**Kick-off: automatic potentiometric titrator**

Our customer distributes laboratory equipment under its own name to water, food and chemical test labs. Their analysts still titrate by hand. They need a benchtop instrument that doses, stirs, measures and shows the curve without a PC. We expect 1,500 a year. It is a mid-priced product: cost matters, but not above dosing accuracy.

**Dosing**
- Burette volume 10 ml, steps of 0.5 µl or finer, volume error within 0.3%. Refill within 70 s.
- Working pressure 2 bar. With the outlet blocked, up to 15 bar, nothing may burst or leak outside.
- No titrant may run out when power fails.
- The analyst changes to another titrant by swapping a closed burette, without tools.
- Titrants include acids, alkalis and non-aqueous solutions. They may touch no metal, and no metal may hang over the sample.

**Sample**
- Stir bars of 20 x 6 mm, up to 1,500 rpm.
- Three probes with 12 mm shafts, 120 mm long, plus the titrant outlet.
- Cups with a 55 mm rim, 0.5 to 3 mm thick, and a body under 52 mm.
- The probe head lifts at least 70 mm and is moved with one hand. It carries 0.3 kg and must not drop when let go. It holds 50 N if someone leans on it. The place under the cup also bears 50 N.

**Measuring and connections**
- ±1,800 mV in steps of 0.1 mV; two BNC electrodes, a 4 mm reference plug, a Pt1000 probe, RS-232 and USB.
- 24 V DC from an external adapter, 30 W.

**Bench**
- Within 350 mm wide, 400 deep and 500 high with the head raised; the reagent bottle stands beside it. At most 12 kg, for one person to carry.
- Spills on top must not reach the electronics.

We machine, cut and fold sheet, and assemble in house. Our suppliers cast, forge, extrude, mould plastics and rubber, thermoform, wind springs, grind, plate, heat-treat, draw glass and build circuit boards.

# The design

**What the dose asks of the piston**

Ten millilitres can be a long thin barrel or a short fat one. A 10 mm bore needs a 127 mm stroke, so the drive under the deck grows by 77 mm and lifts deck and probe head with it, past the 500 mm limit. A 25 mm bore gives 736 N at 15 bar and coarse steps. I take a bore of 15.96 mm and a stroke of 50 mm: 200 mm² x 50 mm = 10.0 ml. At 15 bar the piston then sees 300 N.

In work, 2 bar gives 40 N. I allow 170 N in all, for lip friction and thick titrants.

A bore error of 0.01 mm changes the volume by 0.13%, so the barrel is bought precision-bore glass. Its hoop stress at 15 bar is 1.5 x (11² + 7.98²)/(11² - 7.98²) = 4.8 MPa, under the 7 MPa usually allowed for borosilicate 3.3, which the order must name.

**Turning a stepper into a third of a microlitre**

A 1.8 degree stepper straight on a 1 mm lead gives 1.0 µl a step and about 120 N, so it fails twice. An 18-tooth pinion and a 54-tooth wheel, module 1, bring the step to 0.33 µl. The force is 2π x 0.18 N·m x 3 x 0.95 x 0.11 / 1 mm = 355 N, with a screw efficiency of only 11%. I rate the drive at 340 N. That low efficiency also means the screw cannot be driven backwards. A ball screw would need less torque, but it would let the piston creep when power fails.

The M10 x 1 stainless screw runs in a phosphor bronze nut and is located by two 608 bearings. An aluminium carriage slides on an 8 mm guide rod and carries a hollow push rod, into which the screw rises. Two optical switches trip 1 mm beyond the stroke, 2 mm before the metal stops.

**Keeping the force out of the plastic**

The piston's push returns through cap, head plate, guard, nut, mount and top plate, and down four steel pillars to the bearing plate. This frame stands on a 6 mm steel base plate of about 2 kg. Two pegs locate the base plate in the lower shell, and the piston's force never reaches the mouldings. The pillars' pilots align the top plate, so the push rod's bush stands over the screw.

**A valve that leaves its motor behind**

Check valves cannot let the controller push a little back to the bottle to take up backlash. A motorised valve on top of the burette would hang a motor and cable on the part that the analyst swaps. I put a rotary valve 55 mm behind the barrel and its gear motor under the deck, joined by a blade and slot that part when the burette lifts.

A PTFE rotor turns 90 degrees against a lapped PTFE manifold, pressed by 45 N. That is 45 N / 105 mm² = 0.43 MPa, low because PTFE creeps; spring washers keep the manifold's screws tight. If the whole 12 mm face were wetted, the rotor would lift at 45 N / 113 mm² = 4.0 bar and let titrant back to the bottle. I estimate 4 to 11 bar, or 2.5 once titrant has filled the 15 mm chamber round the rotor: 45 N / 177 mm². A spring of 1.6 mm wire would press with 60 N, and its 5 to 15 bar would leave no room under the brief's 15. With the same coils, 1.5 mm wire gives 60 N x (1.5/1.6)⁴ x (12.9/13.0)³ = 45 N. The turn needs an estimated 0.3 N·m and the motor gives 0.7.

Piston and cap seal in the glass by PTFE lips of 16.04 mm. The manifold is one solid block with drilled passages, so no gasket bounds the titrant.

**Swapping the burette closed**

The piston's rod hangs in a T-slot of the push rod. The analyst undoes a knurled M44 nut, the drive lifts the burette 16 mm, and it slides off sideways. A collar of 15.4 mm cannot pass the guard's 14.5 mm hole, so the piston stays in the glass.

**A probe head for one hand**

A clamp screw needs one hand to hold the head and another to turn it. Here eight 4 mm balls, sprung up into a 9 degree cone, grip a 12 mm hardened rod when the head is pushed down. The head can be pulled up at any time; a thumb button frees the balls for lowering.

At 50 N each ball is squeezed by 6.25 N / tan 4.5° = 79 N. I estimate a contact stress of 4.1 GPa, close to the 4.2 that I allow on the rod. The head stands 80 mm from the rod, so the rod bends under 4 N·m: 29 MPa at its keyway. An O-ring drags with an estimated 8 N. Head and payload weigh about 0.73 kg, or 7.2 N.

There are four sockets: three for probes, one for the dosing tip. With the head right down, a 120 mm probe ends 15 mm above the platform, clear of a 6 mm bar in the cup. Holder and cup parts are PP for the solvents, and the cup flange's screw ends in a blind boss.

**Stirring through a closed lid**

Two magnets turn 2.6 mm under a 2.2 mm PP platform. A 20 x 6 bar at 1,500 rpm drags with roughly ρω²dL⁴/64 = 0.4 mN·m; the motor gives 8. A thicker platform would bear more but weaken the pull on the bar.

**Housing and making**

The burette stands at the left and the cup at the right. With the cup in front, it would hide the barrel. The sloping 7 inch touch display lies ahead of both.

At 1,500 a year the bowed shells, with their screw wells and gutter, are moulded in ABS: 3 mm walls, 0.6 degree draft. Folded sheet would need each of those features added. Sheet plates and brackets are laser-cut, since their outlines then need no tool; the aluminium bearing plate and carriage are milled. Shafts and fluoropolymer parts are turned or milled.

Spills meet a foam-lined gutter behind the bezel, an O-ring round the burette mount, raised collars round valve and post, and a foam seal at the platform.

**Leads and tubes**

The measuring board sits under a steel shield at the rear, next to its sockets. I plan a 16-bit converter on it that spans ±2.048 V, or 0.06 mV a step. Clips on the base plate hold the long leads. The display's lead has a loop, so it is plugged in with the bezel lifted off. Two 3 mm tubes run from the valve to tip and bottle.

**Assembly and service**

Piston drive, top plate with valve drive, boards and rear panel are built on the base plate, which drops into the lower shell. Stirrer, bezel and deck follow, then the burette and the post with its holder. To open the instrument, burette and post come off first; then the cover screws are undone from below.

**Check against the brief**

- Size: met. 286 of 350 mm wide, 333 of 400 deep over the rear sockets, 448 of 500 high with the head raised.
- Mass: not shown. About 10 kg is budgeted against 12; the parts are to be added up, then weighed.
- Volume and step: met, 10.0 ml and 0.33 µl against 0.5. Error of 0.3%: to be tested after calibration. There is no encoder, so lost steps show only at a limit switch.
- Refill: met, 55 s plus two valve changes of 1.5 s: 58 of the 70 s.
- Pressure: the drive covers 2 bar, with 340 N against 170. The glass holds 15 bar, but the drive can peak at 700 N, or 35 bar, so the valve must lift first. I estimate that it does so at 4 to 11 bar, or 2.5 with the rotor's chamber full; that pressure is to be tested, and tightness at 2 bar needs its own test. So does leakage past the piston's lips up to 15 bar, as it runs out under the nut.
- Power failure: met by the self-locking screw (11% efficient; back-driving needs over 50%).
- Burette swap: no tools. Whether lip friction carries the burette during the lift is to be tested.
- Titrants: no metal lies in the flow path or hangs over the sample, but what weeps past the piston meets stainless steel. One more weak spot remains: the ABS deck dislikes solvents, and must change to a resistant plastic such as PBT. PTFE on PTFE also needs a wear test. Non-aqueous titrants are often made up in glacial acetic acid, which FKM dislikes, so the six O-rings of burette, valve and push rod wiper are FFKM, at tens of times the price. A question to the buyer: may the drops that weep past the piston, and are lost to the dose, touch stainless steel?
- Stirring: speed met, 1,500 rpm from a 3,000 rpm motor; coupling to the bar to be tested.
- Probes and cups: met, with 12.4 mm sockets and a ring 56 mm wide inside, 52 at its lip, for rims of 0.5 to 3 mm. Lift: met, 80 mm against 70.
- One-handed use: the drag exceeds the weight by only about a tenth; to be tested. So is the ball lock at 50 N: a ball with about 8% over its share reaches 4.2 GPa, so the sharing must be worked out first, or a second row added.
- Platform at 50 N: a 56 mm beaker base sags it by 0.5 mm with a fixed edge and 2.0 with a hinged one. A load at the centre sags it by about 1.7 to 4.0 mm and could close the 2.6 mm gap, so the platform needs a stiffer plastic, such as glass-filled PP, and then a test.
- Measuring: the planned converter covers range and step; accuracy and noise to be tested. Connections: met, with two BNC, 4 mm, Pt1000, RS-232 and USB. Curve without a PC: the display is there, the software isn't in the model yet.
- Supply: 24 V met. Stirrer and display take about 10 W, which leaves 20 for the rest; to be measured. A stalled valve motor takes 24 W, so its driver must limit the current.
- Spills: to be tested. Cost: not costed.

design.py (build123d, millimetres) builds the pieces and their assembly, and ends with product, the parts list, where each made piece names the folder of its shop programs. Its other words: bodies: what moves as one, the first standing still; joins: how the copies of a body hold; joints: a tree, each at 0 in the pose drawn; after: joints that move first; holds_by: the pair that keeps a setting, or hand, or load; flexible: thin and springy; stops: copies that meet at the end of a range; couples: gears, screws, belts and cables; springs: their two ends; cables: drawn only; order: each copy with the way it comes from, and how far; show: about six seconds of the product at work; comes_out: pulls right out; yearly: how many are made in a year; spec: the ratings, loads, sizes and flows of such a product; drives: what moves each axis; tools: tool points with their payload; tolerances: datums, sizes and fits that matter, by piece. Part 1 of 5:

FILE: design.py
"""Automatic potentiometric titrator: piston burette, rotary valve, magnetic stirrer and probe holder."""

import functools
import math

from build123d import *


# Mouldings
WALL = 3
DRAFT = 0.6
SLOPE = math.tan(math.radians(DRAFT))
SEAM_GAP = 0.5
CORNER_R, EDGE_R = 3, 1.2
TONGUE_INSET, TONGUE_H, TONGUE_PLAY = 1.6, 2, 0.2

# Housing
HALF_W, DEPTH = 130, 247
WIDTH_Z = 100  # the lower shell has its nominal width at this height
FLOOR_Z = 4
FLOOR_TOP = FLOOR_Z + WALL
LIP_CORNER_Y, LIP_MIDDLE_Y, LIP_R = -50.5, -75, 275
LIP_Z, LIP_BAND, CHIN_SAG = 88, 4.5, 0.08
CREASE_Y, CREASE_Z, CREASE_R = 15, 110.5, 30
STEP_Y, STEP_Z = 59.5, 128.5
SEAM_Z, SCREEN_ANGLE = 74.5, 16
DECK_R, CROWN_Y, CROWN_Z, DECK_SKIRT = 410, 165, 154.5, 13
HUMP_ARC = [(80, 145.5), (170, 158.5), (DEPTH, 154)]
HUMP_HALF_FRONT, HUMP_HALF_REAR = 66, 53
RECESS_HALF, RECESS_Z, RECESS_LEAN = 30, 146, 10
SEAT_D, SEAT_H = 57, 2
REAR_OPEN_X0, REAR_OPEN_X1, REAR_OPEN_Z = -92, 54, 30
BEZEL_SCREWS = [(-113, 16), (113, 16)]
DECK_SCREWS = [(x, y) for x in (-113, 113) for y in (76, 229)]
BEZEL_BOSS_Z, DECK_BOSS_Z, WELL_D, WELL_WALL = 92, 122, 12, 2
FEET = [(side * x, y) for side in (-1, 1) for x, y in ((88, 20), (76, 224))]
FOOT_D, FOOT_H, FOOT_SEAT = 20, 10, 2.8
CHASSIS_SCREWS = [(side * x, y) for side in (-1, 1) for x, y in ((88, 50), (53, 210))]  # M5 flange bolts clamp the base plate hard on four bosses
CHASSIS_CUP_D, CHASSIS_HOLE_D = 15, 5.5
VENT_COUNT, VENT_PITCH, VENT_L, VENT_W, VENT_YS = 9, 9, 30, 3, (60, 190)
BOLT_ACCESS_D = 10  # the piston drive's bolts come out through the floor
GUTTER_W, GUTTER_LIP, GUTTER_LIP_Z = 4.4, 2, 133  # the bezel runs on under the deck's front wall
STRIP_L, STRIP_W, STRIP_T, STRIP_FREE_T = 253, 4, 1.4, 2  # foam in the gutter, squeezed by 30%

# Display, a 7 inch module of 16:10; the window shows the whole of its active area
ACTIVE_W, ACTIVE_H, WINDOW_MARGIN, WINDOW_LEAN = 149.8, 93.6, 0.3, 2  # to suit a stock module
DISPLAY_W, DISPLAY_H, DISPLAY_T = 162, 106, 5.5
DISPLAY_Y, DISPLAY_Z = -2, 97.6
DISPLAY_PLANE = Plane(Location((0, DISPLAY_Y, DISPLAY_Z), (SCREEN_ANGLE, 0, 0)))
WINDOW_W, WINDOW_H = ACTIVE_W + 2 * WINDOW_MARGIN, ACTIVE_H + 2 * WINDOW_MARGIN
WINDOW_Y0, WINDOW_Y1 = (DISPLAY_Y + side * WINDOW_H / 2 * math.cos(math.radians(SCREEN_ANGLE)) for side in (-1, 1))
GASKET_T, GASKET_FREE_T, GASKET_W = 1, 1.5, 4  # on the dead border, under the window's rim
GASKET_INSIDE = (WINDOW_W + 1, WINDOW_H + 1)
GASKET_OUTSIDE = tuple(size + 2 * GASKET_W for size in GASKET_INSIDE)
PANE_ROOM = 0.4  # round the glass
CLAMP_T, CLAMP_W, CLAMP_TAB_W, CLAMP_R = 1.5, DISPLAY_W - 3, 64, 1.5
CLAMP_FRONT, CLAMP_REAR, CLAMP_TAB_L, CLAMP_DROP = -52, 46, 16, 9  # bends along the slope; the front tab steps down
CLAMP_WINDOW = (116, 66)
CLAMP_FRONT_SCREWS = [(-24, -61), (24, -61)]
CLAMP_REAR_SCREWS = [(-24, 54), (24, 54)]

# The four axes
BURETTE = (-60, 124)
VALVE_GAP = 55
VALVE = (BURETTE[0], BURETTE[1] + VALVE_GAP)
STIRRER = (92, 154)
POST = (137, 220)
STROKE, OVERTRAVEL = 50, 3
VALVE_TURN = 90
HOLDER_DOWN, HOLDER_UP, BUTTON_TRAVEL = 32, 48, 3

# Stirrer column and platform
COLUMN_D, COLUMN_SEAM_Z, COLUMN_PLAY = 101, 139, 0.3
NECK_D, NECK_H, BEAD = 97, 6, 0.45
PLATFORM_Z, PLATFORM_DISH, PLATFORM_WALL = 156, 1.2, 2.2
PLATFORM_RINGS, PLATFORM_RING_W, PLATFORM_RING_DEEP = (37, 56), 1, 0.3  # a beaker is centred by them
STIRRER_PILLAR_R, STIRRER_PILLAR_D = 36, 12
STIRRER_PILLARS = [(STIRRER_PILLAR_R * math.cos(a), STIRRER_PILLAR_R * math.sin(a)) for a in map(math.radians, (90, 210, 330))]
COLUMN_HOLE_D, COLUMN_HOLE_Z = 10, 60  # way for the motor's lead with its plug
RIM_SEAL_Z, RIM_SEAL_H, RIM_SEAL_T, RIM_SEAL_FREE_T, RIM_SEAL_ARC = 143.7, 4, 2, 3, 270  # foam between deck and platform, squeezed by a third; what stands on it runs off outside the case

# Post and holder
POST_D, POST_WALL, POST_Z0, POST_Z1, POST_STEP = 33, 3, 90, 275, 0.2
LUG_W, LUG_Z0, LUG_Z1, LUG_L = 30, 153, 167, 43
KNOB = (POST[0] - LUG_L, POST[1])
KNOB_D, KNOB_TOP_D, KNOB_H, KNOB_DISH = 25, 20, 16, 0.8
POST_PILLAR_D, POST_STUD_D, POST_STUD_L, POST_NUT_HOLE = 18, 6, 23, 16  # a nut on the stud clamps the steel foot, and the knob only the post
DOWEL_D, DOWEL_L, POST_DOWELS = 3, 10, [(-6, 0), (6, 0)]  # two at each end of the pillar
PILLAR_COLLAR_D, PILLAR_COLLAR_GAP = 22.6, 0.7  # on the deck, under the post's bracket and clear of its foot
POST_FOOT_W, POST_FOOT_T, POST_FOOT_Z = 23.4, 10, 154
ARM_L = math.dist(POST, STIRRER)
ARM_ANGLE = math.degrees(math.atan2(STIRRER[1] - POST[1], STIRRER[0] - POST[0]))
ARM_W, ARM_Z0, ARM_Z1, ARM_BLEND, HOLDER_WALL = 20, 297, 312, 8, 2.5
SLEEVE_D, SLEEVE_Z = 37, 264
UPPER_D, UPPER_Z, UPPER_BORE = 29.4, 380, 23
HEAD_D, HEAD_Z = 47, 284
CROSS_D, CROSS_H, SCALLOP_D = 42, 15, 16.4
SOCKET_D, SOCKET_R = 12.4, 14.4  # for electrodes with the standard 12 mm shaft
REST_W, REST_H, REST_R = 2, 10, 6.6  # an electrode's cap stands on this rib, so that a shaft of 120 ends 7 above the stir bar
TIP_HOLE_D, TIP_R = 4.6, 16.4
SLOT_W, SLOT_Z = 7, 293
FLANGE_KEY_W, FLANGE_KEY_H = 4, 2  # clocks the cup flange on the head
FLANGE_BOSS_D, FLANGE_BOSS_Z, HEAD_WELL_D = 7.6, 296, 8.6  # the flange is screwed on from above, into a blind boss: no metal hangs over the sample
PARK_X, PARK_D, PARK_Z = 37, 16.4, 260
BUTTON_D, BUTTON_Z0, BUTTON_Z1 = 21.4, 372, 400
RING_D, RING_Z0, RING_Z1, RING_RIBS = 65, 260, 282, 96
CUP_THREAD, CUP_PITCH, CUP_THREAD_L, CUP_BORE, FLANGE_D = 58, 2, 14, 52, 61
CUP_RIM_MIN = 0.5  # the ring clamps rims from this thickness to 3 mm
ROD_D, ROD_TOP = 12, 360
ROD_SEAT, ROD_FLAT, ROD_THREAD_L = 4, 4.5, 11.5  # the flat, this far from the axis, aims the arm at the stirrer
ROD_Z = POST_FOOT_Z + POST_FOOT_T - ROD_SEAT
LOCK_D, LOCK_Z0, LOCK_Z1, LOCK_SCREW_Z, LOCK_SCREW_ANGLES = 24, 277, 323, 317.5, (205, 255)
LOCK_SEAT_D = LOCK_D + 0.1
CAGE_D, CAGE_Z0, CAGE_Z1 = 16, 299.5, 386
INSERT_D, INSERT_L, INSERT_Z, INSERT_THREAD_L = 8, 9.5, 3, 8.5  # the knob is moulded over a blind M6 brass insert

# Burette head and valve sleeve
COVER_Z, COVER_H, COVER_WALL = 234.5, 19, 1.5
COVER_FRONT_D, COVER_WAIST, COVER_BLEND = 40.6, 29, 7
COVER_REAR_W, COVER_REAR_L, COVER_REAR_R, COVER_REAR_Y = 45, 38, 15, 52
PORT_X = 11
COVER_SCREWS, COVER_BOSS_D = [(-8.5, 31), (8.5, 31)], 4.8
COUPLING_D, COUPLING_FOOT_D, COUPLING_TOP_D, COUPLING_WALL = 23.5, 40, 20, 2
COUPLING_CONE_H, COUPLING_STEP_H, COUPLING_H, COUPLING_HOLE = 7, 35, 44, 16.2
COLLAR_D, COLLAR_H = 20, 13  # on the deck, under the sleeve
MOUNT_D, MOUNT_PITCH, DECK_BORE = 44, 1.5, 45

# Chassis
BASE_Z, BASE_T = FOOT_H + WALL, 6
BASE_TOP = BASE_Z + BASE_T
BASE_HALF, BASE_Y0, BASE_Y1 = 104, 8, 242
PEGS = [BURETTE, (60, 30)]  # two pegs of the shell locate the base plate: one in a hole on the burette's axis, one in a slot that points at it
PEG_D, PEG_L, PEG_FOOT_D, PEG_CORE_D, PEG_PLAY, PEG_SLOT_L = 8, 5, 10, 4.6, 0.1, 12
PANEL_T, PANEL_R, PANEL_X0, PANEL_X1, PANEL_Y, PANEL_TOP, PANEL_FOOT_Y = 2, 2, -100, 62, 242.6, 135, 227.5
PANEL_SCREWS = [(x, 232.5) for x in (-92, -9, 54)]
SWITCH_AT, DC_AT, EARTH_AT = (-76, 80), (-76, 50), (-46, 46)  # (x, z) on the rear panel
SERIAL_AT, USB_AT, DATA_SCREW_PITCH, DATA_HOLE_D = (-30, 116), (-30, 76), 25, 3.2  # D-sub 9 to IEC 60807
BNC_AT, REFERENCE_AT, TEMPERATURE_AT = [(8, 66), (36, 66)], (8, 92), (36, 92)
SERIAL_CUT, USB_CUT, SWITCH_CUT = (19.6, 11.4), (13, 12), (19.4, 13)
DC_FLATS, BNC_FLATS = (5.5, 5.5), (3.9, None)  # from the axis, below and above: they keep the sockets from turning
PANEL_VENTS_AT, PANEL_VENT_L = (22, 118), 16
STANDOFF_H, BOARD_T = 8, 1.6
BOARD_Z = BASE_TOP + STANDOFF_H
CONTROL, CONTROL_SIZE = (0, 46), (150, 66)
MEASURING, MEASURING_SIZE = (2, 199), (56, 46)
BOARD_HOLE_INSET, PLUG_PITCH, PLUG_H = 4.5, 2.5, 10  # JST XH
CONTROL_PLUGS = {"power": (-60, 28, 2), "valve dose": (-49, 28, 3), "piston bottom": (-37, 28, 3), "piston top": (-25, 28, 3), "piston motor": (-12, 28, 4), "valve fill": (1, 28, 3),
                 "valve motor": (12, 28, 2), "serial": (24.5, 28, 5), "usb": (39.5, 28, 4), "measuring": (53.5, 28, 4), "stirrer": (69, 14, 2), "display": (54, -28, 4)}  # x, y, ways
MEASURING_PLUGS = {"link": (0, -18.5, 4), "electrode 1": (-13.5, 17, 1), "reference": (-4.5, 18.5, 2), "temperature": (4.5, 18.5, 2), "electrode 2": (13.5, 17, 1)}
PLUG_KINDS = {1: "Coax plug", 2: "Two way plug", 3: "Three way plug", 4: "Four way plug", 5: "Five way plug"}
COAX_D, COAX_H, COAX_TAIL, COAX_TAIL_Z = 6.4, 13, 9, 10  # SMB to IEC 60169-10, with an angled plug
COAX_LEG_PITCH, COAX_LEG_HOLE = 5.08, 1.7
SHIELD_T, SHIELD_HALF, SHIELD_FOOT, SHIELD_H, SHIELD_L = 0.8, 31, 11, 36, 48
SHIELD_SCREW_X = SHIELD_HALF + 6.5
CLIP_T, CLIP_W, CLIP_SCREW = 1.2, 10, 8  # nylon P-clips; the screw stands this far beyond the bundle
CLIPS = {"power": (5, -109, 178, 1), "signal": (7, 22, 118, 1), "valve motor": (3, 8, 140, -1), "stirrer": (3, 62, 92, 1)}  # bundle's diameter, x, y, side of the screw

# Piston drive, about the burette's axis
FRAME_PILLARS, FRAME_PILLAR_D = [(x, y) for x in (-35, 46) for y in (-31, 31)], 16
FRAME_X0, FRAME_X1, FRAME_HALF, FRAME_R = -45, 63, 41, 6
SPACER_L, BEARING_PLATE_T, FRAME_PILLAR_L, TOP_PLATE_T = 23, 16, 74, 10
FRAME_PILOT, FRAME_PRESS_L, FRAME_PILOT_L, SPACER_PILOT = 10, 7, 2.2, 8  # pillars and spacers are pressed into the bearing plate; their pilots enter top plate and base plate
BEARING_PLATE_Z = BASE_TOP + SPACER_L
BEARING_TOP = BEARING_PLATE_Z + BEARING_PLATE_T
TOP_PLATE_Z = BEARING_TOP + FRAME_PILLAR_L
MOUNT_Z = TOP_PLATE_Z + TOP_PLATE_T
BEARING_D, BEARING_BORE, BEARING_W, BEARING_RELIEF = 22, 8, 7, 18  # 608
RETAINER_T, RETAINER_SIZE, RETAINER_SCREWS = 2, (27, 42), [(0, -16), (0, 16)]
BEARING_NIP = 0.3  # the plate is relieved under the retainer, which so clamps rings that are 0.12 narrow
MODULE, WHEEL_TEETH, PINION_TEETH, BACKLASH = 1, 54, 18, 0.06
WHEEL_W, WHEEL_L, WHEEL_HUB, WHEEL_SET_Z = 7, 18, 20, 10.5
PINION_W, PINION_L, PINION_HUB, PINION_SET_Z = 9, 16, 14, 12
WHEEL_Z = BEARING_TOP - 2 * BEARING_W - WHEEL_L
PINION_Z = WHEEL_Z - 1
MOTOR_AT = (MODULE * (WHEEL_TEETH + PINION_TEETH) / 2, 0)
STEPPER_S, STEPPER_L, STEPPER_PITCH, STEPPER_PILOT, STEPPER_SHAFT, STEPPER_SHAFT_L, MOTOR_WEB = 42.3, 40, 31, 22, 5, 24, 6  # NEMA 17
STEPPER_SCREWS = [(x * STEPPER_PITCH / 2, y * STEPPER_PITCH / 2) for x in (-1, 1) for y in (-1, 1)]
MOTOR_POCKET, MOTOR_POCKET_R = STEPPER_S + 1, 6
LEAD_D, LEAD, LEAD_L, LEAD_COLLAR, LEAD_TAIL = 10, 1, 70, 2.5, 37.5  # 200 steps x 3 x 50 turns: 30,000 steps a stroke
NUT_Z, NUT_FLANGE, NUT_D, NUT_L = BEARING_TOP + LEAD_COLLAR + OVERTRAVEL, 3, 14, 17.5
CARRIAGE_Z, CARRIAGE_T, CARRIAGE_W = NUT_Z + NUT_FLANGE, 10, 24
GUIDE_AT, GUIDE_D, GUIDE_SEAT, GUIDE_END_PLAY, GUIDE_BUSH_D = (-28, 0), 8, 7, 0.5, 12
FLAG_X, FLAG_D, FLAG_L, FLAG_SEAT = -13, 3, 16, 7
FLAG_Z = CARRIAGE_Z + CARRIAGE_T / 2
PUSH_Z, PUSH_D, PUSH_L, PUSH_FOOT_D, PUSH_FOOT_L, PUSH_BORE_L = CARRIAGE_Z + CARRIAGE_T, 14, 81, 18, 8.5, 56
HOOK_HEAD_D, HOOK_NECK_D, HOOK_T, HOOK_PLAY = 9, 5, 2, 0.05  # the piston's rod hangs in a T-slot, which lies under the guard when the piston is down
EXCHANGE_LIFT = 16  # with the nut undone, the push rod raises the burette so far on its piston; it then slides off sideways, closed
NUT_FLATS = 17  # a spanner here and a bar in the T-slot clamp the carriage between nut and push rod
OPTO_L, OPTO_W, OPTO_H, OPTO_BASE, OPTO_PITCH = 25, 6.4, 11, 3, 19
BRACKET_T, BRACKET_W, BRACKET_Y, BRACKET_H = 3, 26, -26, 70
BRACKET_SCREWS = [(FLAG_X + x, -36) for x in (-7, 7)]
MOUNT_H, MOUNT_PILOT, MOUNT_PILOT_H, MOUNT_BUSH_D, MOUNT_BUSH_L = 18, 26, 4, 20, 10
MOUNT_SCREWS = [(17 * math.cos(a), 17 * math.sin(a)) for a in map(math.radians, (0, 110, 250))]  # their heads clear the carriage
MOUNT_WELL_Z, WEEP_D, WEEP_R, WEEP_Z = 9.5, 2.5, 12.5, 7.2  # what passes the piston is caught above the wiper and runs out under the nut
WIPER_D, MOUNT_GROOVE_D, MOUNT_GROOVE_Z, MOUNT_GROOVE_W, MOUNT_CORD = 16.5, 41, 1.7, 3.3, 2.5  # for O-rings 14 x 1.5 on the push rod and 40 x 2.5 in the deck

# Burette: 15.96 bore x 50 stroke = 10 ml
GLASS_BORE, GLASS_D, GLASS_L = 15.96, 22, 78
PISTON_Z, PISTON_L, PISTON_D, PISTON_LIP_D, PISTON_LIP_ZS = 167, 15, 15.7, 16.04, (2.3, 13.5)  # the PTFE seals by its own lips
SKIRT_BORE, SKIRT_L, ENERGISER_GROOVE_D, PISTON_STUD_D, PISTON_STUD_L = 13.6, 4.5, 10.3, 6, 6  # a dry 10 x 2 O-ring keeps the lower lip pressed out
PISTON_STOP_D, PISTON_STOP_T, GUARD_HOLE = 15.4, 1.8, 14.5  # a collar on the piston's rod meets the guard's floor while both lips are still in the glass
RING_GROOVE_D, RING_GROOVE_W = 11.6, 2.7  # for the valve rotor's 11.5 x 2 O-ring, squeezed by 15%
GUARD_Z = MOUNT_Z + MOUNT_H
GUARD_D, GUARD_BORE, GUARD_FLANGE, GUARD_FLANGE_T, GUARD_PILOT, GUARD_THREAD = 35, 27.4, 41, 3, 28, 32
GUARD_L = COVER_Z - GUARD_Z
GUARD_SEAT, GUARD_FLOOR, SEAL_H = 1, 6, 1.5  # a dry O-ring of 2 mm cord cushions the glass and keeps it up against the cap
PANE_W, PANE_Z0, PANE_Z1, PANE_R, PANE_ANGLE = 24, 8, 65, 3, 18
SHIELD_TUBE_D, SHIELD_TUBE_WALL, SHIELD_TUBE_L = 27, 2, 74
CAP_D, CAP_T, CAP_PLUG_L, CAP_BOSS, CAP_CONE_D = 30.8, 2.5, 5, (16, 22), 13  # the cap is a plug that seals in the glass's bore by a lip, as the piston does
CAP_LIP_Z, CAP_RING_Z, CAP_GROOVE_D = -4.2, -2.3, 13.5  # behind the lip lies a 13 x 1.5 O-ring, squeezed by 18%
UNION_Z, UNION_D, UNION_H, UNION_FLANGE, UNION_BEAD_H, UNION_BEAD_R = 149, 49, 18, 55, 4, 1.8
UNION_KNURL, KNURL_COUNT, KNURL_DEEP = (6, 16.5), 120, 0.25

# Burette head. The valve's manifold is one solid block with drilled passages, so no gasket bounds the titrant. Only glass and fluoropolymers are wetted
HEAD_PLATE_T, MANIFOLD_INSET, MANIFOLD_Y = 6, COVER_WALL + 0.35, 38.5
MANIFOLD_Z, MANIFOLD_T = COVER_Z + HEAD_PLATE_T, COVER_H - COVER_WALL - HEAD_PLATE_T - 0.2
CLAW_T, CLAW_Y, CLAW_GAP = 2.5, 12, CAP_BOSS[0] + 0.2  # two claws of the head plate hold the cap down
HEAD_PILOT_OVER, HEAD_PILOT_L = 1, 1.2  # guard and valve shell are centred by pilots this much larger than their threads
MANIFOLD_SCREWS = [(side * 12, y) for y in (43.5, 63) for side in (-1, 1)]
WASHER_D, WASHER_T, MANIFOLD_SINK = 7, 0.6, 4.8  # conical spring washers follow the plastic's creep
PASSAGE_D, CHANNEL_DEEP, VALVE_PORT_R, FILL_ANGLE = 1.5, 1, 4, 45
CROSS_HOLE_D, CROSS_Z, PORT_FLOOR, PORT_L, PLUG_PORT_L = 1.6, 3.5, 5.5, 7, 6  # the manifold's level passages, and the depths of the flat-bottomed ports in its sides
LINK_Z, LINK_D = 6.8, 3  # a tube joins cap and manifold, as no drill here is long enough for a passage of 55

# Valve and its drive, about the valve's axis
SHELL_Z, SHELL_BAND_D, SHELL_WAIST_D, SHELL_COLLAR_D = 192, 24.5, 22.5, 26.5
SHELL_L = COVER_Z - SHELL_Z
SHELL_THREAD, SHELL_BORE, SHELL_FLOOR = 22, 16, 10
LINER_D, LINER_BORE, LINER_L, GLAND_H = 18.5, 15, 10, 1.15  # a PTFE liner walls the rotor's chamber; on its end a 15.5 x 1.5 O-ring, squeezed by 23%, seals it to the manifold
NECK_OD, NECK_BORE, NECK_FOOT_D, NECK_TOP = 15, 12.5, 13, SHELL_Z - 0.5  # the valve post; it takes the shell's nose, and so clocks the burette
NOSE_L, NECK_BUSH_Z = 8, 161
ROTOR_D, ROTOR_L, ROTOR_FACE_D, ROTOR_GROOVE_Z, ROTOR_SLOT = LINER_BORE - 0.2, 11, 12, 5, 4
ROTOR_Z, LINER_Z = MANIFOLD_Z - ROTOR_L, MANIFOLD_Z - GLAND_H - LINER_L
ROTOR_SLOT_W, SHAFT_SLOT_W, BLADE_PLAY = 3, 2.6, 0.1  # each slot lies to one side of the axis, so its blade goes in one way only
BEVEL, BEVEL_ANGLE = 0.8, 30  # on the lower blade and its slot: they find each other from 25 degrees off
VALVE_SHAFT_D, BLADE_L, STEM_Z, STEM_FLANGE_D, STEM_FLANGE_T = 8, 7, 177, 14.5, 4
STEM_L = ROTOR_Z - STEM_Z
SHAFT_HEAD_D, SHAFT_HEAD_L, SHAFT_TOP, STEM_FLOAT = 11.5, 10.5, 182.5, 0.5
VALVE_SPRING_D, VALVE_SPRING_WIRE = 14.5, 1.5  # 45 N: with the tip blocked the rotor lifts at 4 to 11 bar and lets the titrant back to the bottle
VALVE_SPRING_Z = SHELL_Z + SHELL_FLOOR + 1
VALVE_SPRING_L = ROTOR_Z - STEM_FLANGE_T - VALVE_SPRING_Z
VALVE_STANDOFFS, VALVE_STANDOFF_L, MOTOR_PLATE_T = [(-25, -2), (25, -2)], 35, 3
VALVE_PLATE_Z = TOP_PLATE_Z - VALVE_STANDOFF_L - MOTOR_PLATE_T
VALVE_PLATE_HALF, VALVE_PLATE_Y0, VALVE_PLATE_Y1, TOP_TONGUE = 38, -12, 38, (66, 14)
GEARBOX_D, GEARBOX_OFFSET, GEARBOX_RING = 37, 7, 31
GEARBOX_SCREWS = [(GEARBOX_RING / 2 * math.cos(a), GEARBOX_OFFSET + GEARBOX_RING / 2 * math.sin(a)) for a in map(math.radians, (90, 210, 330))]
HUB_Z, HUB_D, HUB_L, HUB_STEP, HUB_SET_ZS = VALVE_PLATE_Z + 8, 22, 24, 13.5, (6.5, 19)
VALVE_SHAFT_Z = HUB_Z + HUB_STEP
VALVE_SHAFT_L = SHAFT_TOP - VALVE_SHAFT_Z
VANE_T, VANE_R, VANE_W, VANE_DROP, VANE_SCREW_R = 1, 35, 8, 24.8, 7.5

# Stirrer
STIRRER_PLATE_Z, STIRRER_PLATE_D, STIRRER_PLATE_T = 132, 86, 2
STIRRER_PILLAR_L = STIRRER_PLATE_Z - FLOOR_TOP - WALL
STIRRER_MOTOR_SCREWS, STIRRER_SHAFT = [(-8, 0), (8, 0)], 2.3
CARRIER_Z, CARRIER_HUB, CARRIER_HUB_L, CARRIER_D, CARRIER_L, CARRIER_SET_Z = 136, 10, 8, 30, 14, 4
MAGNET_D, MAGNET_T, MAGNETS = 10, 4, [(-7.5, 0), (7.5, 0)]  # opposite poles up, for a stir bar of 20 x 6

# Holder's lock: eight balls, sprung up into a cone, grip the rod. They and the drag ring stay above the keyway over the whole travel
BALL_D, BALL_ANGLES, CONE_ANGLE, CONE_Z, CONE_D, CONE_TOP_D = 4, range(0, 360, 45), 9, 302, 21, 18.6
BALL_R = (ROD_D + BALL_D) / 2 - 0.02  # pressed onto the rod
BALL_Z = CONE_Z + (CONE_D / 2 - BALL_R - BALL_D / 2 / math.cos(math.radians(CONE_ANGLE))) / math.tan(math.radians(CONE_ANGLE))
CAGE_FLANGE_D, CAGE_FLANGE_T, CAGE_HEAD_D, CAGE_HEAD_Z = 20, 1.2, 18, 308.8
BUFFER_CORD = 3  # an O-ring on the foot ends the way down
BUFFER_Z = POST_FOOT_Z + POST_FOOT_T + BUFFER_CORD / 2
GUIDE_BUSH_Z = BUFFER_Z + BUFFER_CORD / 2 + HOLDER_DOWN
LOCK_SPIGOT_L, LOCK_PIN_Z, LOCK_PIN_L, GUIDE_NOSE_D = 12, LOCK_Z0 + 3, 5, 17
KEY_Z, KEY_W, KEY_L, KEYWAY_DEEP = GUIDE_BUSH_Z + 8, 4, 9, 2
KEY_PLUG_D, KEY_PLUG_L, KEY_SEAT_R = 10, 4, 6.8
LOCK_PRESS = 0.05  # the bush's spigot and the key are so much larger than their seats, which alone retain them
THIN_CORD, THIN_GROOVE_W = 1.5, 2
DRAG_Z, DRAG_GROOVE_D = 294, 14.45  # a 12 x 1.5 O-ring, squeezed by 18%, drags with about 8 N
LOCK_SPRING_D, LOCK_SPRING_WIRE = CAGE_FLANGE_D, 1.2
LOCK_SPRING_Z = LOCK_Z0 + LOCK_SPIGOT_L

# Dosing tip: it slides in a rubber stopper in an electrode socket, and is set above the stir bar
TIP_Z, TIP_STEP_Z, TIP_TOP = 190, 245, 325  # to clear a cup's floor with the holder right down
TIP_D, TIP_TRAVEL, TIP_WORKING = 5, 115, 12
STOPPER_Z, STOPPER_L, STOPPER_DS, STOPPER_BORE = 304, 11, (12, 13.1), 4.7


# ---------------------------------------------------------------- features that many pieces share

UP = (Align.CENTER, Align.CENTER, Align.MIN)
DOWN = (Align.CENTER, Align.CENTER, Align.MAX)


def polar(r, angle):
    return r * math.cos(math.radians(angle)), r * math.sin(math.radians(angle))


def shifted(points, by):
    return [(x + by[0], y + by[1]) for x, y in points]


def turned(profile, mode=Mode.ADD):
    """Revolves a section of (diameter, z) corners about Z."""
    with BuildSketch(Plane.XZ) as section:
        Polygon(*[(d / 2, z) for d, z in profile], align=None)
    return revolve(section.sketch, Axis.Z, mode=mode)


def drafted(d, z0, z1, at=((0, 0),), mode=Mode.ADD):
    """Round bosses or cores, d across at z0, that narrow by the draft toward z1."""
    end = d - 2 * SLOPE * abs(z1 - z0)
    low, high = (d, end) if z1 > z0 else (end, d)
    with Locations(*[(x, y, min(z0, z1)) for x, y in at]):
        return Cone(low / 2, high / 2, abs(z1 - z0), align=UP, mode=mode)


def bored(d, z0, z1, at=((0, 0),), mode=Mode.SUBTRACT):
    """Straight holes from z0 to z1."""
    with Locations(*[(x, y, min(z0, z1)) for x, y in at]):
        return Cylinder(d / 2, abs(z1 - z0), align=UP, mode=mode)


def radial(r, z, angle):
    """A place r from the axis whose z points outward."""
    return Rot(0, 0, angle) * Pos(r, 0, z) * Rot(0, 90, 0)


def cross_hole(d, z, angle, r0, r1, mode=Mode.SUBTRACT):
    """A radial hole at height z, from radius r0 to r1."""
    with Locations(radial(r0, z, angle)):
        return Cylinder(d / 2, r1 - r0, align=UP, mode=mode)


def across(outline, mode=Mode.ADD):
    """Extrudes a side outline through the housing's whole width."""
    return extrude(outline, 2 * HALF_W, both=True, mode=mode)


# ---------------------------------------------------------------- housing


def seam_z(y):
    return SEAM_Z + (y - LIP_CORNER_Y) * math.tan(math.radians(SCREEN_ANGLE))


def deck_z(y):
    return CROWN_Z - DECK_R + math.sqrt(DECK_R**2 - (y - CROWN_Y) ** 2)


def bezel_z(y):
    (y0, z0), (y1, z1) = ((LIP_CORNER_Y, LIP_Z), (CREASE_Y, CREASE_Z)) if y < CREASE_Y else ((CREASE_Y, CREASE_Z), (STEP_Y, STEP_Z))
    return z0 + (z1 - z0) * (y - y0) / (y1 - y0)


BOW = LIP_CORNER_Y - LIP_MIDDLE_Y
LIP_END_R = (HALF_W**2 + BOW**2) / (2 * BOW) - LIP_R  # the reverse curve at each corner
LIP_TURN_X = HALF_W * LIP_R / (LIP_R + LIP_END_R)
FRONT, BACK = LIP_MIDDLE_Y - 70, DEPTH + 60  # side outlines run on past the housing


def lip_y(x, inset=0):
    if abs(x) < LIP_TURN_X:
        return LIP_MIDDLE_Y + LIP_R - math.sqrt((LIP_R - inset) ** 2 - x**2)
    return LIP_CORNER_Y - LIP_END_R + math.sqrt((LIP_END_R + inset) ** 2 - (HALF_W - abs(x)) ** 2)


def plan(inset, z):
    """The housing seen from above, with its bowed lip."""
    half = HALF_W - inset
    turn = HALF_W * (LIP_R - inset) / (LIP_R + LIP_END_R)
    on_lip = lambda *xs: [(x, lip_y(x, inset)) for x in xs]
    with BuildSketch(Plane.XY.offset(z)) as outline:
        with BuildLine():
            ThreePointArc(*on_lip(-half, -(half + turn) / 2, -turn))
            ThreePointArc(*on_lip(-turn, 0, turn))
            ThreePointArc(*on_lip(turn, (half + turn) / 2, half))
            Polyline(*on_lip(half), (half, DEPTH - inset), (-half, DEPTH - inset), *on_lip(-half))
        make_face()
        fillet([v for v in outline.vertices() if abs(v.X) > half - 0.01], max(CORNER_R - inset, 0.8))
    return outline.sketch


def walls(inset, at_z=WIDTH_Z, flare=1, mode=Mode.ADD):
    """The upright faces: flare 1 widens upward by the draft, -1 narrows, 0 is straight."""
    return loft([plan(inset - flare * SLOPE * (z - at_z), z) for z in (0, 180)], ruled=True, mode=mode)


def under_seam(rise=0, ahead=0):
    """Side outline of all that lies under the joint between the lower shell and its covers."""
    step, top = STEP_Y - ahead, lambda y: (y, deck_z(y) - DECK_SKIRT + rise)
    with BuildSketch(Plane.YZ) as outline:
        with BuildLine():
            Polyline(top(BACK), (BACK, -60), (FRONT, -60), (FRONT, seam_z(FRONT) + rise), (step - 0.3, seam_z(step - 0.3) + rise), top(step))
            ThreePointArc(top(step), top(CROWN_Y), top(BACK))
        make_face()
    return outline.sketch


@functools.cache
def chin(wall):
    """All that lies behind the hollow face under the lip."""
    sections = []
    for x in (-140, -105, -70, -35, 0, 35, 70, 105, 140):
        y = lip_y(min(abs(x), HALF_W))
        foot, lip = Vector(0, FLOOR_Z), Vector(y, seam_z(y) - LIP_BAND)
        chord = lip - foot
        inward = Vector(chord.Y, -chord.X).normalized()
        radius = chord.length * (1 / (8 * CHIN_SAG) + CHIN_SAG / 2)
        centre = (foot + lip) / 2 - inward * (radius - CHIN_SAG * chord.length)
        low, middle, high = (centre + inward.rotate(Axis.Z, a) * (radius + wall) for a in (-22, 0, 24))
        with BuildSketch(Plane.YZ.offset(x)) as section:
            with BuildLine():
                ThreePointArc(low, middle, high)
                Polyline(high, (high.X, 200), (BACK, 200), (BACK, low.Y), low)
            make_face()
        sections.append(section.sketch.face())
    return Solid.make_loft([s.outer_wire() for s in sections])


@functools.cache
def tub(wall):
    """The lower shell's outside, or the room a wall inside it; open upward."""
    with BuildPart() as body:
        walls(wall)
        add(chin(wall), mode=Mode.INTERSECT)
        split(bisect_by=Plane.XY.offset(FLOOR_Z + wall))
    return body.part


def column_d(z):
    return COLUMN_D - 2 * SLOPE * (COLUMN_SEAM_Z - z)


def shell_openings(mode=Mode.SUBTRACT):
    """The gap that the stirrer column fills, and the notch for the rear panel."""
    drafted(column_d(180) + 2 * COLUMN_PLAY, 180, FLOOR_TOP, [STIRRER], mode)
    with BuildSketch(Plane.XZ.offset(-DEPTH)) as notch:
        Polygon((REAR_OPEN_X0, REAR_OPEN_Z), (REAR_OPEN_X1, REAR_OPEN_Z), (REAR_OPEN_X1 + 3, 180), (REAR_OPEN_X0 - 3, 180), align=None)
    extrude(notch.sketch, 8, both=True, mode=mode)


WELLS = [(BEZEL_SCREWS, BEZEL_BOSS_Z), (DECK_SCREWS, DECK_BOSS_Z)]
CUPS = [(FEET, FOOT_D + 1, 4.5), (CHASSIS_SCREWS, CHASSIS_CUP_D, CHASSIS_HOLE_D)]  # places, inside, screw's hole
PEG_FIT_D, PEG_TOP = PEG_D - PEG_PLAY, BASE_Z + PEG_L
PEG = [(0, FLOOR_TOP), (PEG_FOOT_D, FLOOR_TOP), (PEG_FIT_D, BASE_Z - 0.5), (PEG_FIT_D, PEG_TOP - 2), (PEG_FIT_D - 1.6, PEG_TOP), (0, PEG_TOP)]


def make_lower_shell():
    peg = make_turned(PEG)
    with BuildPart() as tongue:
        walls(TONGUE_INSET, flare=0)
        across(under_seam(TONGUE_H), Mode.INTERSECT)
        across(under_seam(), Mode.SUBTRACT)
    with BuildPart() as shell:
        add(tub(0))
        across(under_seam(), Mode.INTERSECT)
        add(tongue.part)
        add(tub(WALL), mode=Mode.SUBTRACT)
        drafted(COLUMN_D - 5, FLOOR_TOP, FLOOR_Z, [STIRRER])  # the column stands on this lobe
        shell_openings()
        for places, top in WELLS:  # screw wells for the covers
            drafted(WELL_D + 2 * WELL_WALL, FLOOR_TOP, top, places)
            drafted(WELL_D, FLOOR_Z, top - WALL, places, Mode.SUBTRACT)
            bored(3.8, top - WALL, top, places)
        for places, d, hole in CUPS:  # cups for the feet and the chassis bolts; the base plate lies on them
            drafted(d + 2 * WALL, FLOOR_TOP, BASE_Z, places)
            drafted(d, FLOOR_Z, FOOT_H, places, Mode.SUBTRACT)
            bored(hole, FOOT_H, BASE_Z, places)
        with Locations(*PEGS):
            add(peg)
        drafted(PEG_CORE_D, FLOOR_Z, PEG_TOP - 2, PEGS, Mode.SUBTRACT)
        bored(4.5, FLOOR_Z, FLOOR_TOP, shifted(STIRRER_PILLARS, STIRRER))
        bored(BOLT_ACCESS_D, FLOOR_Z, FLOOR_TOP, shifted(FRAME_PILLARS, BURETTE))
        with BuildSketch(Plane.XY.offset(FLOOR_Z)):  # air inlets
            with Locations(*[(0, y) for y in VENT_YS]), GridLocations(VENT_PITCH, 0, VENT_COUNT, 1):
                SlotOverall(VENT_L, VENT_W, rotation=90)
        extrude(amount=WALL, mode=Mode.SUBTRACT)
    return shell.part


def recess(wall, mode):
    """The trough in which burette and valve stand."""
    floors = []
    for z in (RECESS_Z - wall, RECESS_Z + 30):
        half = RECESS_HALF + wall + (z - RECESS_Z) * math.tan(math.radians(RECESS_LEAN))
        with BuildSketch(Plane.XY.offset(z)) as floor:
            with Locations((VALVE[0], VALVE[1] / 2)):
                SlotCenterToCenter(VALVE[1], 2 * half, rotation=90)
        floors.append(floor.sketch)
    loft(floors, ruled=True, mode=mode)


@functools.cache
def deck_body(wall):
    """The deck's outside, or the room a wall inside it; open downward."""
    low = STEP_Z - 30
    with BuildPart() as hump:
        flanks = []
        for y, half in ((HUMP_ARC[0][0] - 10, HUMP_HALF_FRONT), (DEPTH + 10, HUMP_HALF_REAR)):
            foot, top = half + 10 - 1.4 * wall, half - 20 - 1.4 * wall  # flanks at 45 degrees
            with BuildSketch(Plane.XZ.offset(-y)) as flank:
                Polygon(*shifted([(-foot, -10), (foot, -10), (top, 20), (-top, 20)], (BURETTE[0], RECESS_Z)), align=None)
            flanks.append(flank.sketch)
        loft(flanks, ruled=True)
        with BuildSketch(Plane.YZ) as crown:
            with BuildLine():
                arc = ThreePointArc(*shifted(HUMP_ARC, (0, -wall)))
                ahead, behind = arc @ 0 - (arc % 0) * 20, arc @ 1 + (arc % 1) * 20
                Polyline(arc @ 1, behind, (behind.X, low), (ahead.X, low), ahead, arc @ 0)
            make_face()
        across(crown.sketch, Mode.INTERSECT)
    with BuildPart() as body:
        front, top = STEP_Y + wall, lambda y: (y, deck_z(y) - wall)
        with BuildSketch(Plane.YZ) as side:
            with BuildLine():
                ThreePointArc(top(front + 0.2), top(CROWN_Y), top(BACK))
                Polyline(top(BACK), (BACK, low), (front - 0.4, low), top(front + 0.2))
            make_face()
        across(side.sketch)
        add(hump.part)
        walls(wall - 0.4, CROWN_Z - DECK_SKIRT, -1, Mode.INTERSECT)
        if not wall:
            upper = [edge for edge in body.edges() if edge.bounding_box().min.Z > STEP_Z]
            fillet([edge for edge in upper if edge.center().Y < STEP_Y + 1 or abs(edge.center().X) > HALF_W - 1], EDGE_R)
        recess(wall, Mode.SUBTRACT)
        drafted(column_d(180) + 2 * (COLUMN_PLAY + wall), 180, low - 1, [STIRRER], Mode.SUBTRACT)
    return body.part


def rebate():
    """Room in a cover's rim for the lower shell's tongue."""
    with BuildPart() as room:
        walls(TONGUE_INSET - TONGUE_PLAY, flare=0)
        across(under_seam(TONGUE_H + TONGUE_PLAY, SEAM_GAP), Mode.INTERSECT)
    return room.part


RIM_SEAL_D, RIM_SEAL_TOP = COLUMN_D - 2 * SLOPE * (RIM_SEAL_Z - COLUMN_SEAM_Z) + 2 * RIM_SEAL_T, RIM_SEAL_Z + RIM_SEAL_H


def rim_band(inside, z0):
    """An arc of the seal's outside diameter about the stirrer's axis, open toward +x."""
    with BuildPart() as band:
        with BuildSketch(Plane.XZ.rotated((0, 0, 180 - RIM_SEAL_ARC / 2))):
            Polygon((inside / 2, z0), (RIM_SEAL_D / 2 + SLOPE * (RIM_SEAL_Z - z0), z0), (RIM_SEAL_D / 2 - SLOPE * RIM_SEAL_H, RIM_SEAL_TOP), (inside / 2, RIM_SEAL_TOP), align=None)
        revolve(axis=Axis.Z, revolution_arc=RIM_SEAL_ARC)
    return band.part


def make_platform_seal():
    return rim_band(RIM_SEAL_D - 2 * RIM_SEAL_FREE_T, RIM_SEAL_Z)


def make_deck():
    seal_seat = rim_band(COLUMN_D, STEP_Z)
    with BuildPart() as deck:
        add(deck_body(0))
        add(deck_body(WALL), mode=Mode.SUBTRACT)
        across(under_seam(SEAM_GAP, 5), Mode.SUBTRACT)
        with BuildPart(mode=Mode.SUBTRACT):
            add(rebate())
            with Locations((0, STEP_Y + WALL + 1, 0)):  # the front wall runs down to the bezel
                Box(2 * (HALF_W - WALL - 0.2), 20, 400, align=(Align.CENTER, Align.MAX, Align.CENTER), mode=Mode.SUBTRACT)
        with Locations(STIRRER):
            add(seal_seat, mode=Mode.SUBTRACT)
        for x, y in DECK_SCREWS:  # bosses
            drafted(7.6, deck_z(y) - 1.5, DECK_BOSS_Z, [(x, y)])
            drafted(2.9, DECK_BOSS_Z, deck_z(y) - WALL - 0.5, [(x, y)], Mode.SUBTRACT)
        drafted(SEAT_D, RECESS_Z, RECESS_Z + SEAT_H, [BURETTE])
        drafted(DECK_BORE, RECESS_Z + SEAT_H, RECESS_Z - WALL, [BURETTE], Mode.SUBTRACT)
        with Locations((*BURETTE, RECESS_Z - WALL)):  # leads the mount's O-ring in
            Cone(DECK_BORE / 2 + 0.6, DECK_BORE / 2 - 0.1, 1.2, align=UP, mode=Mode.SUBTRACT)
        drafted(COLLAR_D + SLOPE * COLLAR_H, RECESS_Z, RECESS_Z + COLLAR_H, [VALVE])  # keeps spills out
        drafted(COLLAR_D - 3.4, RECESS_Z - WALL, RECESS_Z + COLLAR_H, [VALVE], Mode.SUBTRACT)
        drafted(PILLAR_COLLAR_D, deck_z(KNOB[1]) - WALL / 2 - 0.5, POST_FOOT_Z - PILLAR_COLLAR_GAP, [KNOB])
        drafted(POST_PILLAR_D + 1.6, CROWN_Z, RECESS_Z - WALL, [KNOB], Mode.SUBTRACT)
    return deck.part


@functools.cache
def bezel_body(wall):
    """The bezel's outside, or the room a wall inside it; open downward."""
    top = lambda y: (y, bezel_z(y) - wall)
    end = STEP_Y + (20 if wall else 0)
    with BuildPart() as body:
        with BuildSketch(Plane.YZ) as side:
            Polygon((FRONT, 20), (end, 20), top(end), top(CREASE_Y), top(FRONT), align=None)
            fillet(side.vertices().sort_by_distance(top(CREASE_Y))[0], CREASE_R)
        across(side.sketch)
        walls(wall + 0.1, LIP_Z, -1, Mode.INTERSECT)
        if not wall:
            upper = [edge for edge in body.edges() if edge.center().Z > bezel_z(edge.center().Y) - 0.3]
            fillet([edge for edge in upper if edge.center().Y < 0 or abs(edge.center().X) > 1], EDGE_R)
    return body.part


def screen_box(width, y0, y1, lean, mode=Mode.ADD):
    """An upright frustum over the screen; its sizes hold at the glass's middle and grow upward by lean."""
    ends = []
    for rise in (-30, 40):
        grow = rise * math.tan(math.radians(lean))
        with BuildSketch(Plane(Pos(0, 0, rise) * DISPLAY_PLANE.location)) as end:
            cos = math.cos(math.radians(SCREEN_ANGLE))
            with Locations((0, ((y0 + y1) / 2 - DISPLAY_Y) / cos)):
                Rectangle(width + 2 * grow, (y1 - y0 + 2 * grow) / cos)
        ends.append(end.sketch)
    return loft(ends, ruled=True, mode=mode)


def clamp_corner(along):
    """(y, z) of a bend line on the face of the display clamp that bears on the display."""
    point = DISPLAY_PLANE.from_local_coords((0, along, -DISPLAY_T))
    return point.Y, point.Z


CLAMP_TABS = [(CLAMP_FRONT_SCREWS, clamp_corner(CLAMP_FRONT)[1] - CLAMP_DROP), (CLAMP_REAR_SCREWS, clamp_corner(CLAMP_REAR)[1])]  # screws, height of the tab's top


GUTTER_Y0 = STEP_Y - SEAM_GAP
GUTTER_Y1 = GUTTER_Y0 + GUTTER_W
GUTTER_FLOOR = [(y, deck_z(y) - DECK_SKIRT + SEAM_GAP - STRIP_T) for y in (GUTTER_Y0 - 0.5, GUTTER_Y1)]
GUTTER_UNDERSIDE = [(GUTTER_Y0 - 1.5, bezel_z(GUTTER_Y0 - 1.5) - WALL), (GUTTER_Y1 + GUTTER_LIP, GUTTER_FLOOR[1][1] - 2.4)]


def gutter(top):
    """The ledge behind the bezel, between the lower shell's walls; top: the corners of its section, from the rear."""
    with BuildPart() as ledge:
        with BuildSketch(Plane.YZ) as side:
            Polygon(*GUTTER_UNDERSIDE, *top, align=None)
        across(side.sketch)
        walls(WALL + 0.1, GUTTER_UNDERSIDE[0][1], -1, Mode.INTERSECT)
    return ledge.part


def make_deck_gasket():
    with BuildPart() as strip:
        with BuildSketch():
            RectangleRounded(STRIP_L, STRIP_W, 1)
        extrude(amount=STRIP_FREE_T)
    return strip.part


def make_bezel():
    ledge = gutter([(GUTTER_Y1 + GUTTER_LIP - 0.2, GUTTER_LIP_Z), (GUTTER_Y1 + 0.2, GUTTER_LIP_Z), *GUTTER_FLOOR[::-1]])
    fence_y0, fence_y1 = clamp_corner(-DISPLAY_H / 2)[0] - 1.6 - PANE_ROOM, clamp_corner(DISPLAY_H / 2)[0] + PANE_ROOM
    with BuildPart() as inside:
        with BuildPart():  # the window's rim, which the gasket bears on
            screen_box(WINDOW_W + 2 * WALL, WINDOW_Y0 - WALL, WINDOW_Y1 + WALL, WINDOW_LEAN)
            split(bisect_by=DISPLAY_PLANE.offset(GASKET_T))
        with BuildPart():  # fence that locates the display
            screen_box(DISPLAY_W + 2 * PANE_ROOM + 3.2, fence_y0 - 1.6, fence_y1 + 1.6, DRAFT)
            screen_box(DISPLAY_W + 2 * PANE_ROOM, fence_y0, fence_y1, -DRAFT, Mode.SUBTRACT)
            split(bisect_by=Plane(DISPLAY_PLANE.location * Location((0, 0, -4.5), (-1.7, 0, 0))))  # deeper at the rear
        for places, z in CLAMP_TABS:
            drafted(6.4, z + 25, z, places)
        drafted(7.6, BEZEL_BOSS_Z + 25, BEZEL_BOSS_Z, BEZEL_SCREWS)
        add(bezel_body(WALL / 2), mode=Mode.INTERSECT)
    with BuildPart() as bezel:
        add(bezel_body(0))
        add(bezel_body(WALL), mode=Mode.SUBTRACT)
        across(under_seam(SEAM_GAP, SEAM_GAP), Mode.SUBTRACT)
        add(rebate(), mode=Mode.SUBTRACT)
        add([inside.part, ledge])
        screen_box(WINDOW_W, WINDOW_Y0, WINDOW_Y1, WINDOW_LEAN, Mode.SUBTRACT)
        for places, z in CLAMP_TABS:
            drafted(2.4, z, bezel_z(places[0][1]) - 2, places, Mode.SUBTRACT)
        drafted(2.9, BEZEL_BOSS_Z, CREASE_Z - WALL, BEZEL_SCREWS, Mode.SUBTRACT)
    return bezel.part

# ---------------------------------------------------------------- stirrer column, post and holder


def make_stirrer_column(drilled=True):
    top = COLUMN_SEAM_Z + NECK_H
    with BuildPart() as column:
        turned([(0, FLOOR_TOP), (column_d(FLOOR_TOP), FLOOR_TOP), (COLUMN_D, COLUMN_SEAM_Z - 0.5), (COLUMN_D - 1, COLUMN_SEAM_Z), (NECK_D, COLUMN_SEAM_Z),
                (NECK_D, top - 3 - BEAD), (NECK_D + 2 * BEAD, top - 3), (NECK_D + 2 * BEAD, top - 2.5), (NECK_D - 0.6, top), (0, top)])  # the platform snaps on and off over the bead
        drafted(column_d(top) - 2 * WALL - 0.8, top, FLOOR_TOP + WALL, mode=Mode.SUBTRACT)
        bored(4.5, FLOOR_TOP, FLOOR_TOP + WALL, STIRRER_PILLARS)
        if drilled:
            cross_hole(COLUMN_HOLE_D, COLUMN_HOLE_Z, 180, COLUMN_D / 2 - 8, COLUMN_D / 2)
    return column.part


def make_platform():
    top, floor = COLUMN_SEAM_Z + NECK_H, PLATFORM_Z - PLATFORM_DISH
    rim, bore = COLUMN_D - 2 * SLOPE * (PLATFORM_Z - COLUMN_SEAM_Z), NECK_D + 0.1
    rings = [(d + side * PLATFORM_RING_W, floor - (0 if side else PLATFORM_RING_DEEP)) for d in PLATFORM_RINGS for side in (-1, 0, 1)]
    with BuildPart() as platform:
        turned([(0, floor), *rings, (rim - 6, floor), (rim - 3.6, PLATFORM_Z), (rim - 1.8, PLATFORM_Z), (rim, PLATFORM_Z - 1.2), (COLUMN_D, COLUMN_SEAM_Z + 0.4), (COLUMN_D - 0.8, COLUMN_SEAM_Z),
                (bore + 0.6, COLUMN_SEAM_Z), (bore, COLUMN_SEAM_Z + 1), (bore, top - 3.05 - BEAD), (bore + 2 * BEAD, top - 3.05), (bore + 2 * BEAD, top - 2.4), (bore - 0.6, top + 0.2),
                (bore - 1.4, top + 0.6), (bore - 1.6, floor - PLATFORM_WALL), (0, floor - PLATFORM_WALL)])
    return platform.part


def lug_plan(inset, z):
    with BuildSketch(Plane.XY.offset(z)) as outline:
        with Locations((-LUG_L / 2, 0)):
            SlotCenterToCenter(LUG_L, LUG_W - 2 * inset)
    return outline.sketch


def post_inside(wall, mode):
    """The post's bore and the room for the steel foot under its bracket."""
    drafted(POST_D - 2 * wall + 2 * SLOPE * (LUG_Z0 - POST_Z0) + 0.2, POST_Z0, POST_Z1, mode=mode)
    loft([lug_plan(wall, LUG_Z0), lug_plan(wall + 0.2, LUG_Z1 - wall)], ruled=True, mode=mode)


def make_post():
    flat = HALF_W + 0.8 - POST[0]  # lies along the housing's side, which keeps the post from swinging about the knob
    with BuildPart() as post:
        drafted(POST_D, LUG_Z0, POST_Z0)
        with BuildSketch(Plane.XZ) as cut:
            Polygon((-POST_D, POST_Z0), (flat + SLOPE * (LUG_Z0 - POST_Z0), POST_Z0), (flat, LUG_Z0), (-POST_D, LUG_Z0), align=None)
        extrude(cut.sketch, POST_D, both=True, mode=Mode.SUBTRACT)
        drafted(POST_D, LUG_Z0, LUG_Z1)
        drafted(POST_D - 2 * SLOPE * (LUG_Z1 - LUG_Z0) - 2 * POST_STEP, LUG_Z1, POST_Z1)
        with BuildPart() as lug:
            loft([lug_plan(0, LUG_Z0), lug_plan(0.2, LUG_Z1)], ruled=True)
            fillet(lug.edges().group_by(Axis.Z)[-1], 1)
        post_inside(POST_WALL, Mode.SUBTRACT)
        bored(POST_NUT_HOLE, LUG_Z1 - POST_WALL, LUG_Z1, [(-LUG_L, 0)])
    return post.part


KNOB_CEILING = KNOB_H - KNOB_DISH - 2.4


def make_post_knob():
    with BuildPart() as knob:
        turned([(0, INSERT_Z + INSERT_L), (INSERT_D, INSERT_Z + INSERT_L), (INSERT_D, INSERT_Z), (13, INSERT_Z), (13.3, KNOB_CEILING - 1), (KNOB_TOP_D - 3.4, KNOB_CEILING - 1), (KNOB_D - 4.4, 0),
                (KNOB_D, 0), (KNOB_D - 0.2, 2), (KNOB_D - 1.6, 2.6), (KNOB_TOP_D, KNOB_H - 0.6), (KNOB_TOP_D - 1.2, KNOB_H), (KNOB_TOP_D - 3.6, KNOB_H), (KNOB_TOP_D - 5.2, KNOB_H - KNOB_DISH), (0, KNOB_H - KNOB_DISH)])
    return knob.part


HEAD = (ARM_L, 0)  # the holder is drawn with its arm along +x
SOCKETS = [polar(SOCKET_R, a) for a in range(0, 360, 90)]
TIP_HOLES = [polar(TIP_R, a) for a in range(45, 360, 90)]


def holder_slot(mode=Mode.SUBTRACT):
    """The slot in the head's side that takes an electrode's filling arm."""
    with BuildSketch(Plane.XZ.offset(-SOCKET_R)) as slot:
        half = SLOT_W / 2
        with BuildLine():
            ThreePointArc((ARM_L - half, SLOT_Z + half), (ARM_L, SLOT_Z), (ARM_L + half, SLOT_Z + half))
            Polyline((ARM_L + half, SLOT_Z + half), (ARM_L + half + 0.4, ARM_Z1 + CROSS_H), (ARM_L - half - 0.4, ARM_Z1 + CROSS_H), (ARM_L - half, SLOT_Z + half))
        make_face()
    extrude(slot.sketch, 15, dir=(0, 1, 0), mode=mode)


def make_holder(machined=True):
    ceiling, sleeve_bore = ARM_Z1 - HOLDER_WALL, SLEEVE_D - 4.2
    with BuildPart() as holder:
        with BuildSketch(Plane.XY.offset(ARM_Z0)) as arm:
            Circle(SLEEVE_D / 2)
            with Locations(HEAD):
                Circle(HEAD_D / 2)
            Rectangle(ARM_L, ARM_W, align=(Align.MIN, Align.CENTER))
            fillet([v for v in arm.vertices() if abs(abs(v.Y) - ARM_W / 2) < 0.01], ARM_BLEND)
        extrude(amount=ARM_Z1 - ARM_Z0, taper=DRAFT)
        fillet(holder.edges().group_by(Axis.Z)[-1], 0.8)
        drafted(SLEEVE_D, ARM_Z0, SLEEVE_Z)
        drafted(HEAD_D, ARM_Z0, HEAD_Z, [HEAD])
        drafted(UPPER_D, ARM_Z1, UPPER_Z)
        with BuildSketch(Plane.XY.offset(ARM_Z1)) as cross:  # raised sockets
            with Locations(HEAD):
                Circle(CROSS_D / 2)
                with Locations(*SOCKETS):
                    Circle(SCALLOP_D / 2, mode=Mode.SUBTRACT)
            fillet([v for v in cross.vertices() if math.dist((v.X, v.Y), HEAD) > CROSS_D / 2 - 0.01], 1)
        extrude(amount=CROSS_H, taper=DRAFT)
        with BuildSketch(Plane.XY.offset(ARM_Z1)), Locations(HEAD), PolarLocations(SOCKET_R - REST_R, len(SOCKETS)):
            Rectangle(SCALLOP_D / 2 - REST_R + 1, REST_W, align=(Align.MAX, Align.CENTER))
        extrude(amount=REST_H, taper=DRAFT)
        with BuildSketch(Plane.XY.offset(ARM_Z0)):  # the arm is hollow underneath
            for x0, x1 in ((SLEEVE_D / 2 + 0.5, PARK_X - PARK_D / 2), (PARK_X + PARK_D / 2, ARM_L - HEAD_D / 2 - 0.5)):
                with Locations(((x0 + x1) / 2, 0)):
                    RectangleRounded(x1 - x0, ARM_W - 2 * HOLDER_WALL, 1.5)
        extrude(amount=ceiling - ARM_Z0, taper=DRAFT, mode=Mode.SUBTRACT)
        drafted(PARK_D, ARM_Z0, PARK_Z, [(PARK_X, 0)])  # parks an electrode
        drafted(SOCKET_D + 0.9, ARM_Z1, PARK_Z, [(PARK_X, 0)], Mode.SUBTRACT)
        drafted(sleeve_bore, SLEEVE_Z, ceiling, mode=Mode.SUBTRACT)
        drafted(LOCK_D - 0.2, ceiling, LOCK_Z1, mode=Mode.SUBTRACT)
        drafted(UPPER_BORE, LOCK_Z1, UPPER_Z, mode=Mode.SUBTRACT)
        drafted(HEAD_D - 2 * HOLDER_WALL + 0.2, HEAD_Z, ceiling, [HEAD], Mode.SUBTRACT)
        drafted(HEAD_WELL_D + 3.6, ceiling, FLANGE_BOSS_Z, [HEAD])  # well for the cup flange's screw
        drafted(HEAD_WELL_D, ARM_Z1 + CROSS_H, FLANGE_BOSS_Z + HOLDER_WALL, [HEAD], Mode.SUBTRACT)
        bored(3.8, FLANGE_BOSS_Z, FLANGE_BOSS_Z + HOLDER_WALL, [HEAD])
        bored(SOCKET_D, ceiling - 1, ARM_Z1, shifted(SOCKETS, HEAD))
        drafted(TIP_HOLE_D, ARM_Z1 + CROSS_H, ceiling - 1, shifted(TIP_HOLES, HEAD), Mode.SUBTRACT)
        holder_slot()
        with Locations((ARM_L - HEAD_D / 2, 0, HEAD_Z)):
            Box(3 * HOLDER_WALL, FLANGE_KEY_W + 0.3, FLANGE_KEY_H + 0.3, align=UP, mode=Mode.SUBTRACT)
        if machined:
            bored(LOCK_SEAT_D, ceiling, LOCK_Z1)  # seat of the lock housing
            for angle in LOCK_SCREW_ANGLES:
                cross_hole(3.4, LOCK_SCREW_Z, angle, LOCK_D / 2 - 1, UPPER_D)
    return holder.part


CUP_THREAD_Z, CUP_RELIEF_D, CUP_RELIEF, CUP_CORE, CUP_LIP_Z = RING_Z1 - CUP_THREAD_L, CUP_THREAD - 2.6, 5, CUP_THREAD - CUP_PITCH, RING_Z0 + 2.5
CUP_SPIGOT_Z = CUP_LIP_Z + CUP_RIM_MIN
FLANGE_TOP = [(CUP_BORE, CUP_SPIGOT_Z), (CUP_BORE - 0.4, HEAD_Z - HOLDER_WALL), (0, HEAD_Z - HOLDER_WALL), (0, HEAD_Z), (HEAD_D, HEAD_Z), (HEAD_D + 0.2, HEAD_Z + 0.8), (HEAD_D + 3, HEAD_Z + 0.8),
              (HEAD_D + 3.2, HEAD_Z), (FLANGE_D - 0.8, HEAD_Z), (FLANGE_D, HEAD_Z - 0.4), (FLANGE_D, RING_Z1)]
CUP_FLANGE = [*FLANGE_TOP, (CUP_RELIEF_D, RING_Z1), (CUP_RELIEF_D, RING_Z1 - CUP_RELIEF), (CUP_THREAD, RING_Z1 - CUP_RELIEF), (CUP_THREAD, CUP_THREAD_Z + 1.3), (CUP_RELIEF_D, CUP_THREAD_Z),
              (CUP_RELIEF_D, CUP_SPIGOT_Z)]
MOULDED_FLANGE = [*FLANGE_TOP, (CUP_THREAD + 0.6, RING_Z1), (CUP_THREAD + 0.3, CUP_THREAD_Z), (CUP_RELIEF_D + 0.5, CUP_THREAD_Z - 1), (CUP_RELIEF_D + 0.3, CUP_SPIGOT_Z)]
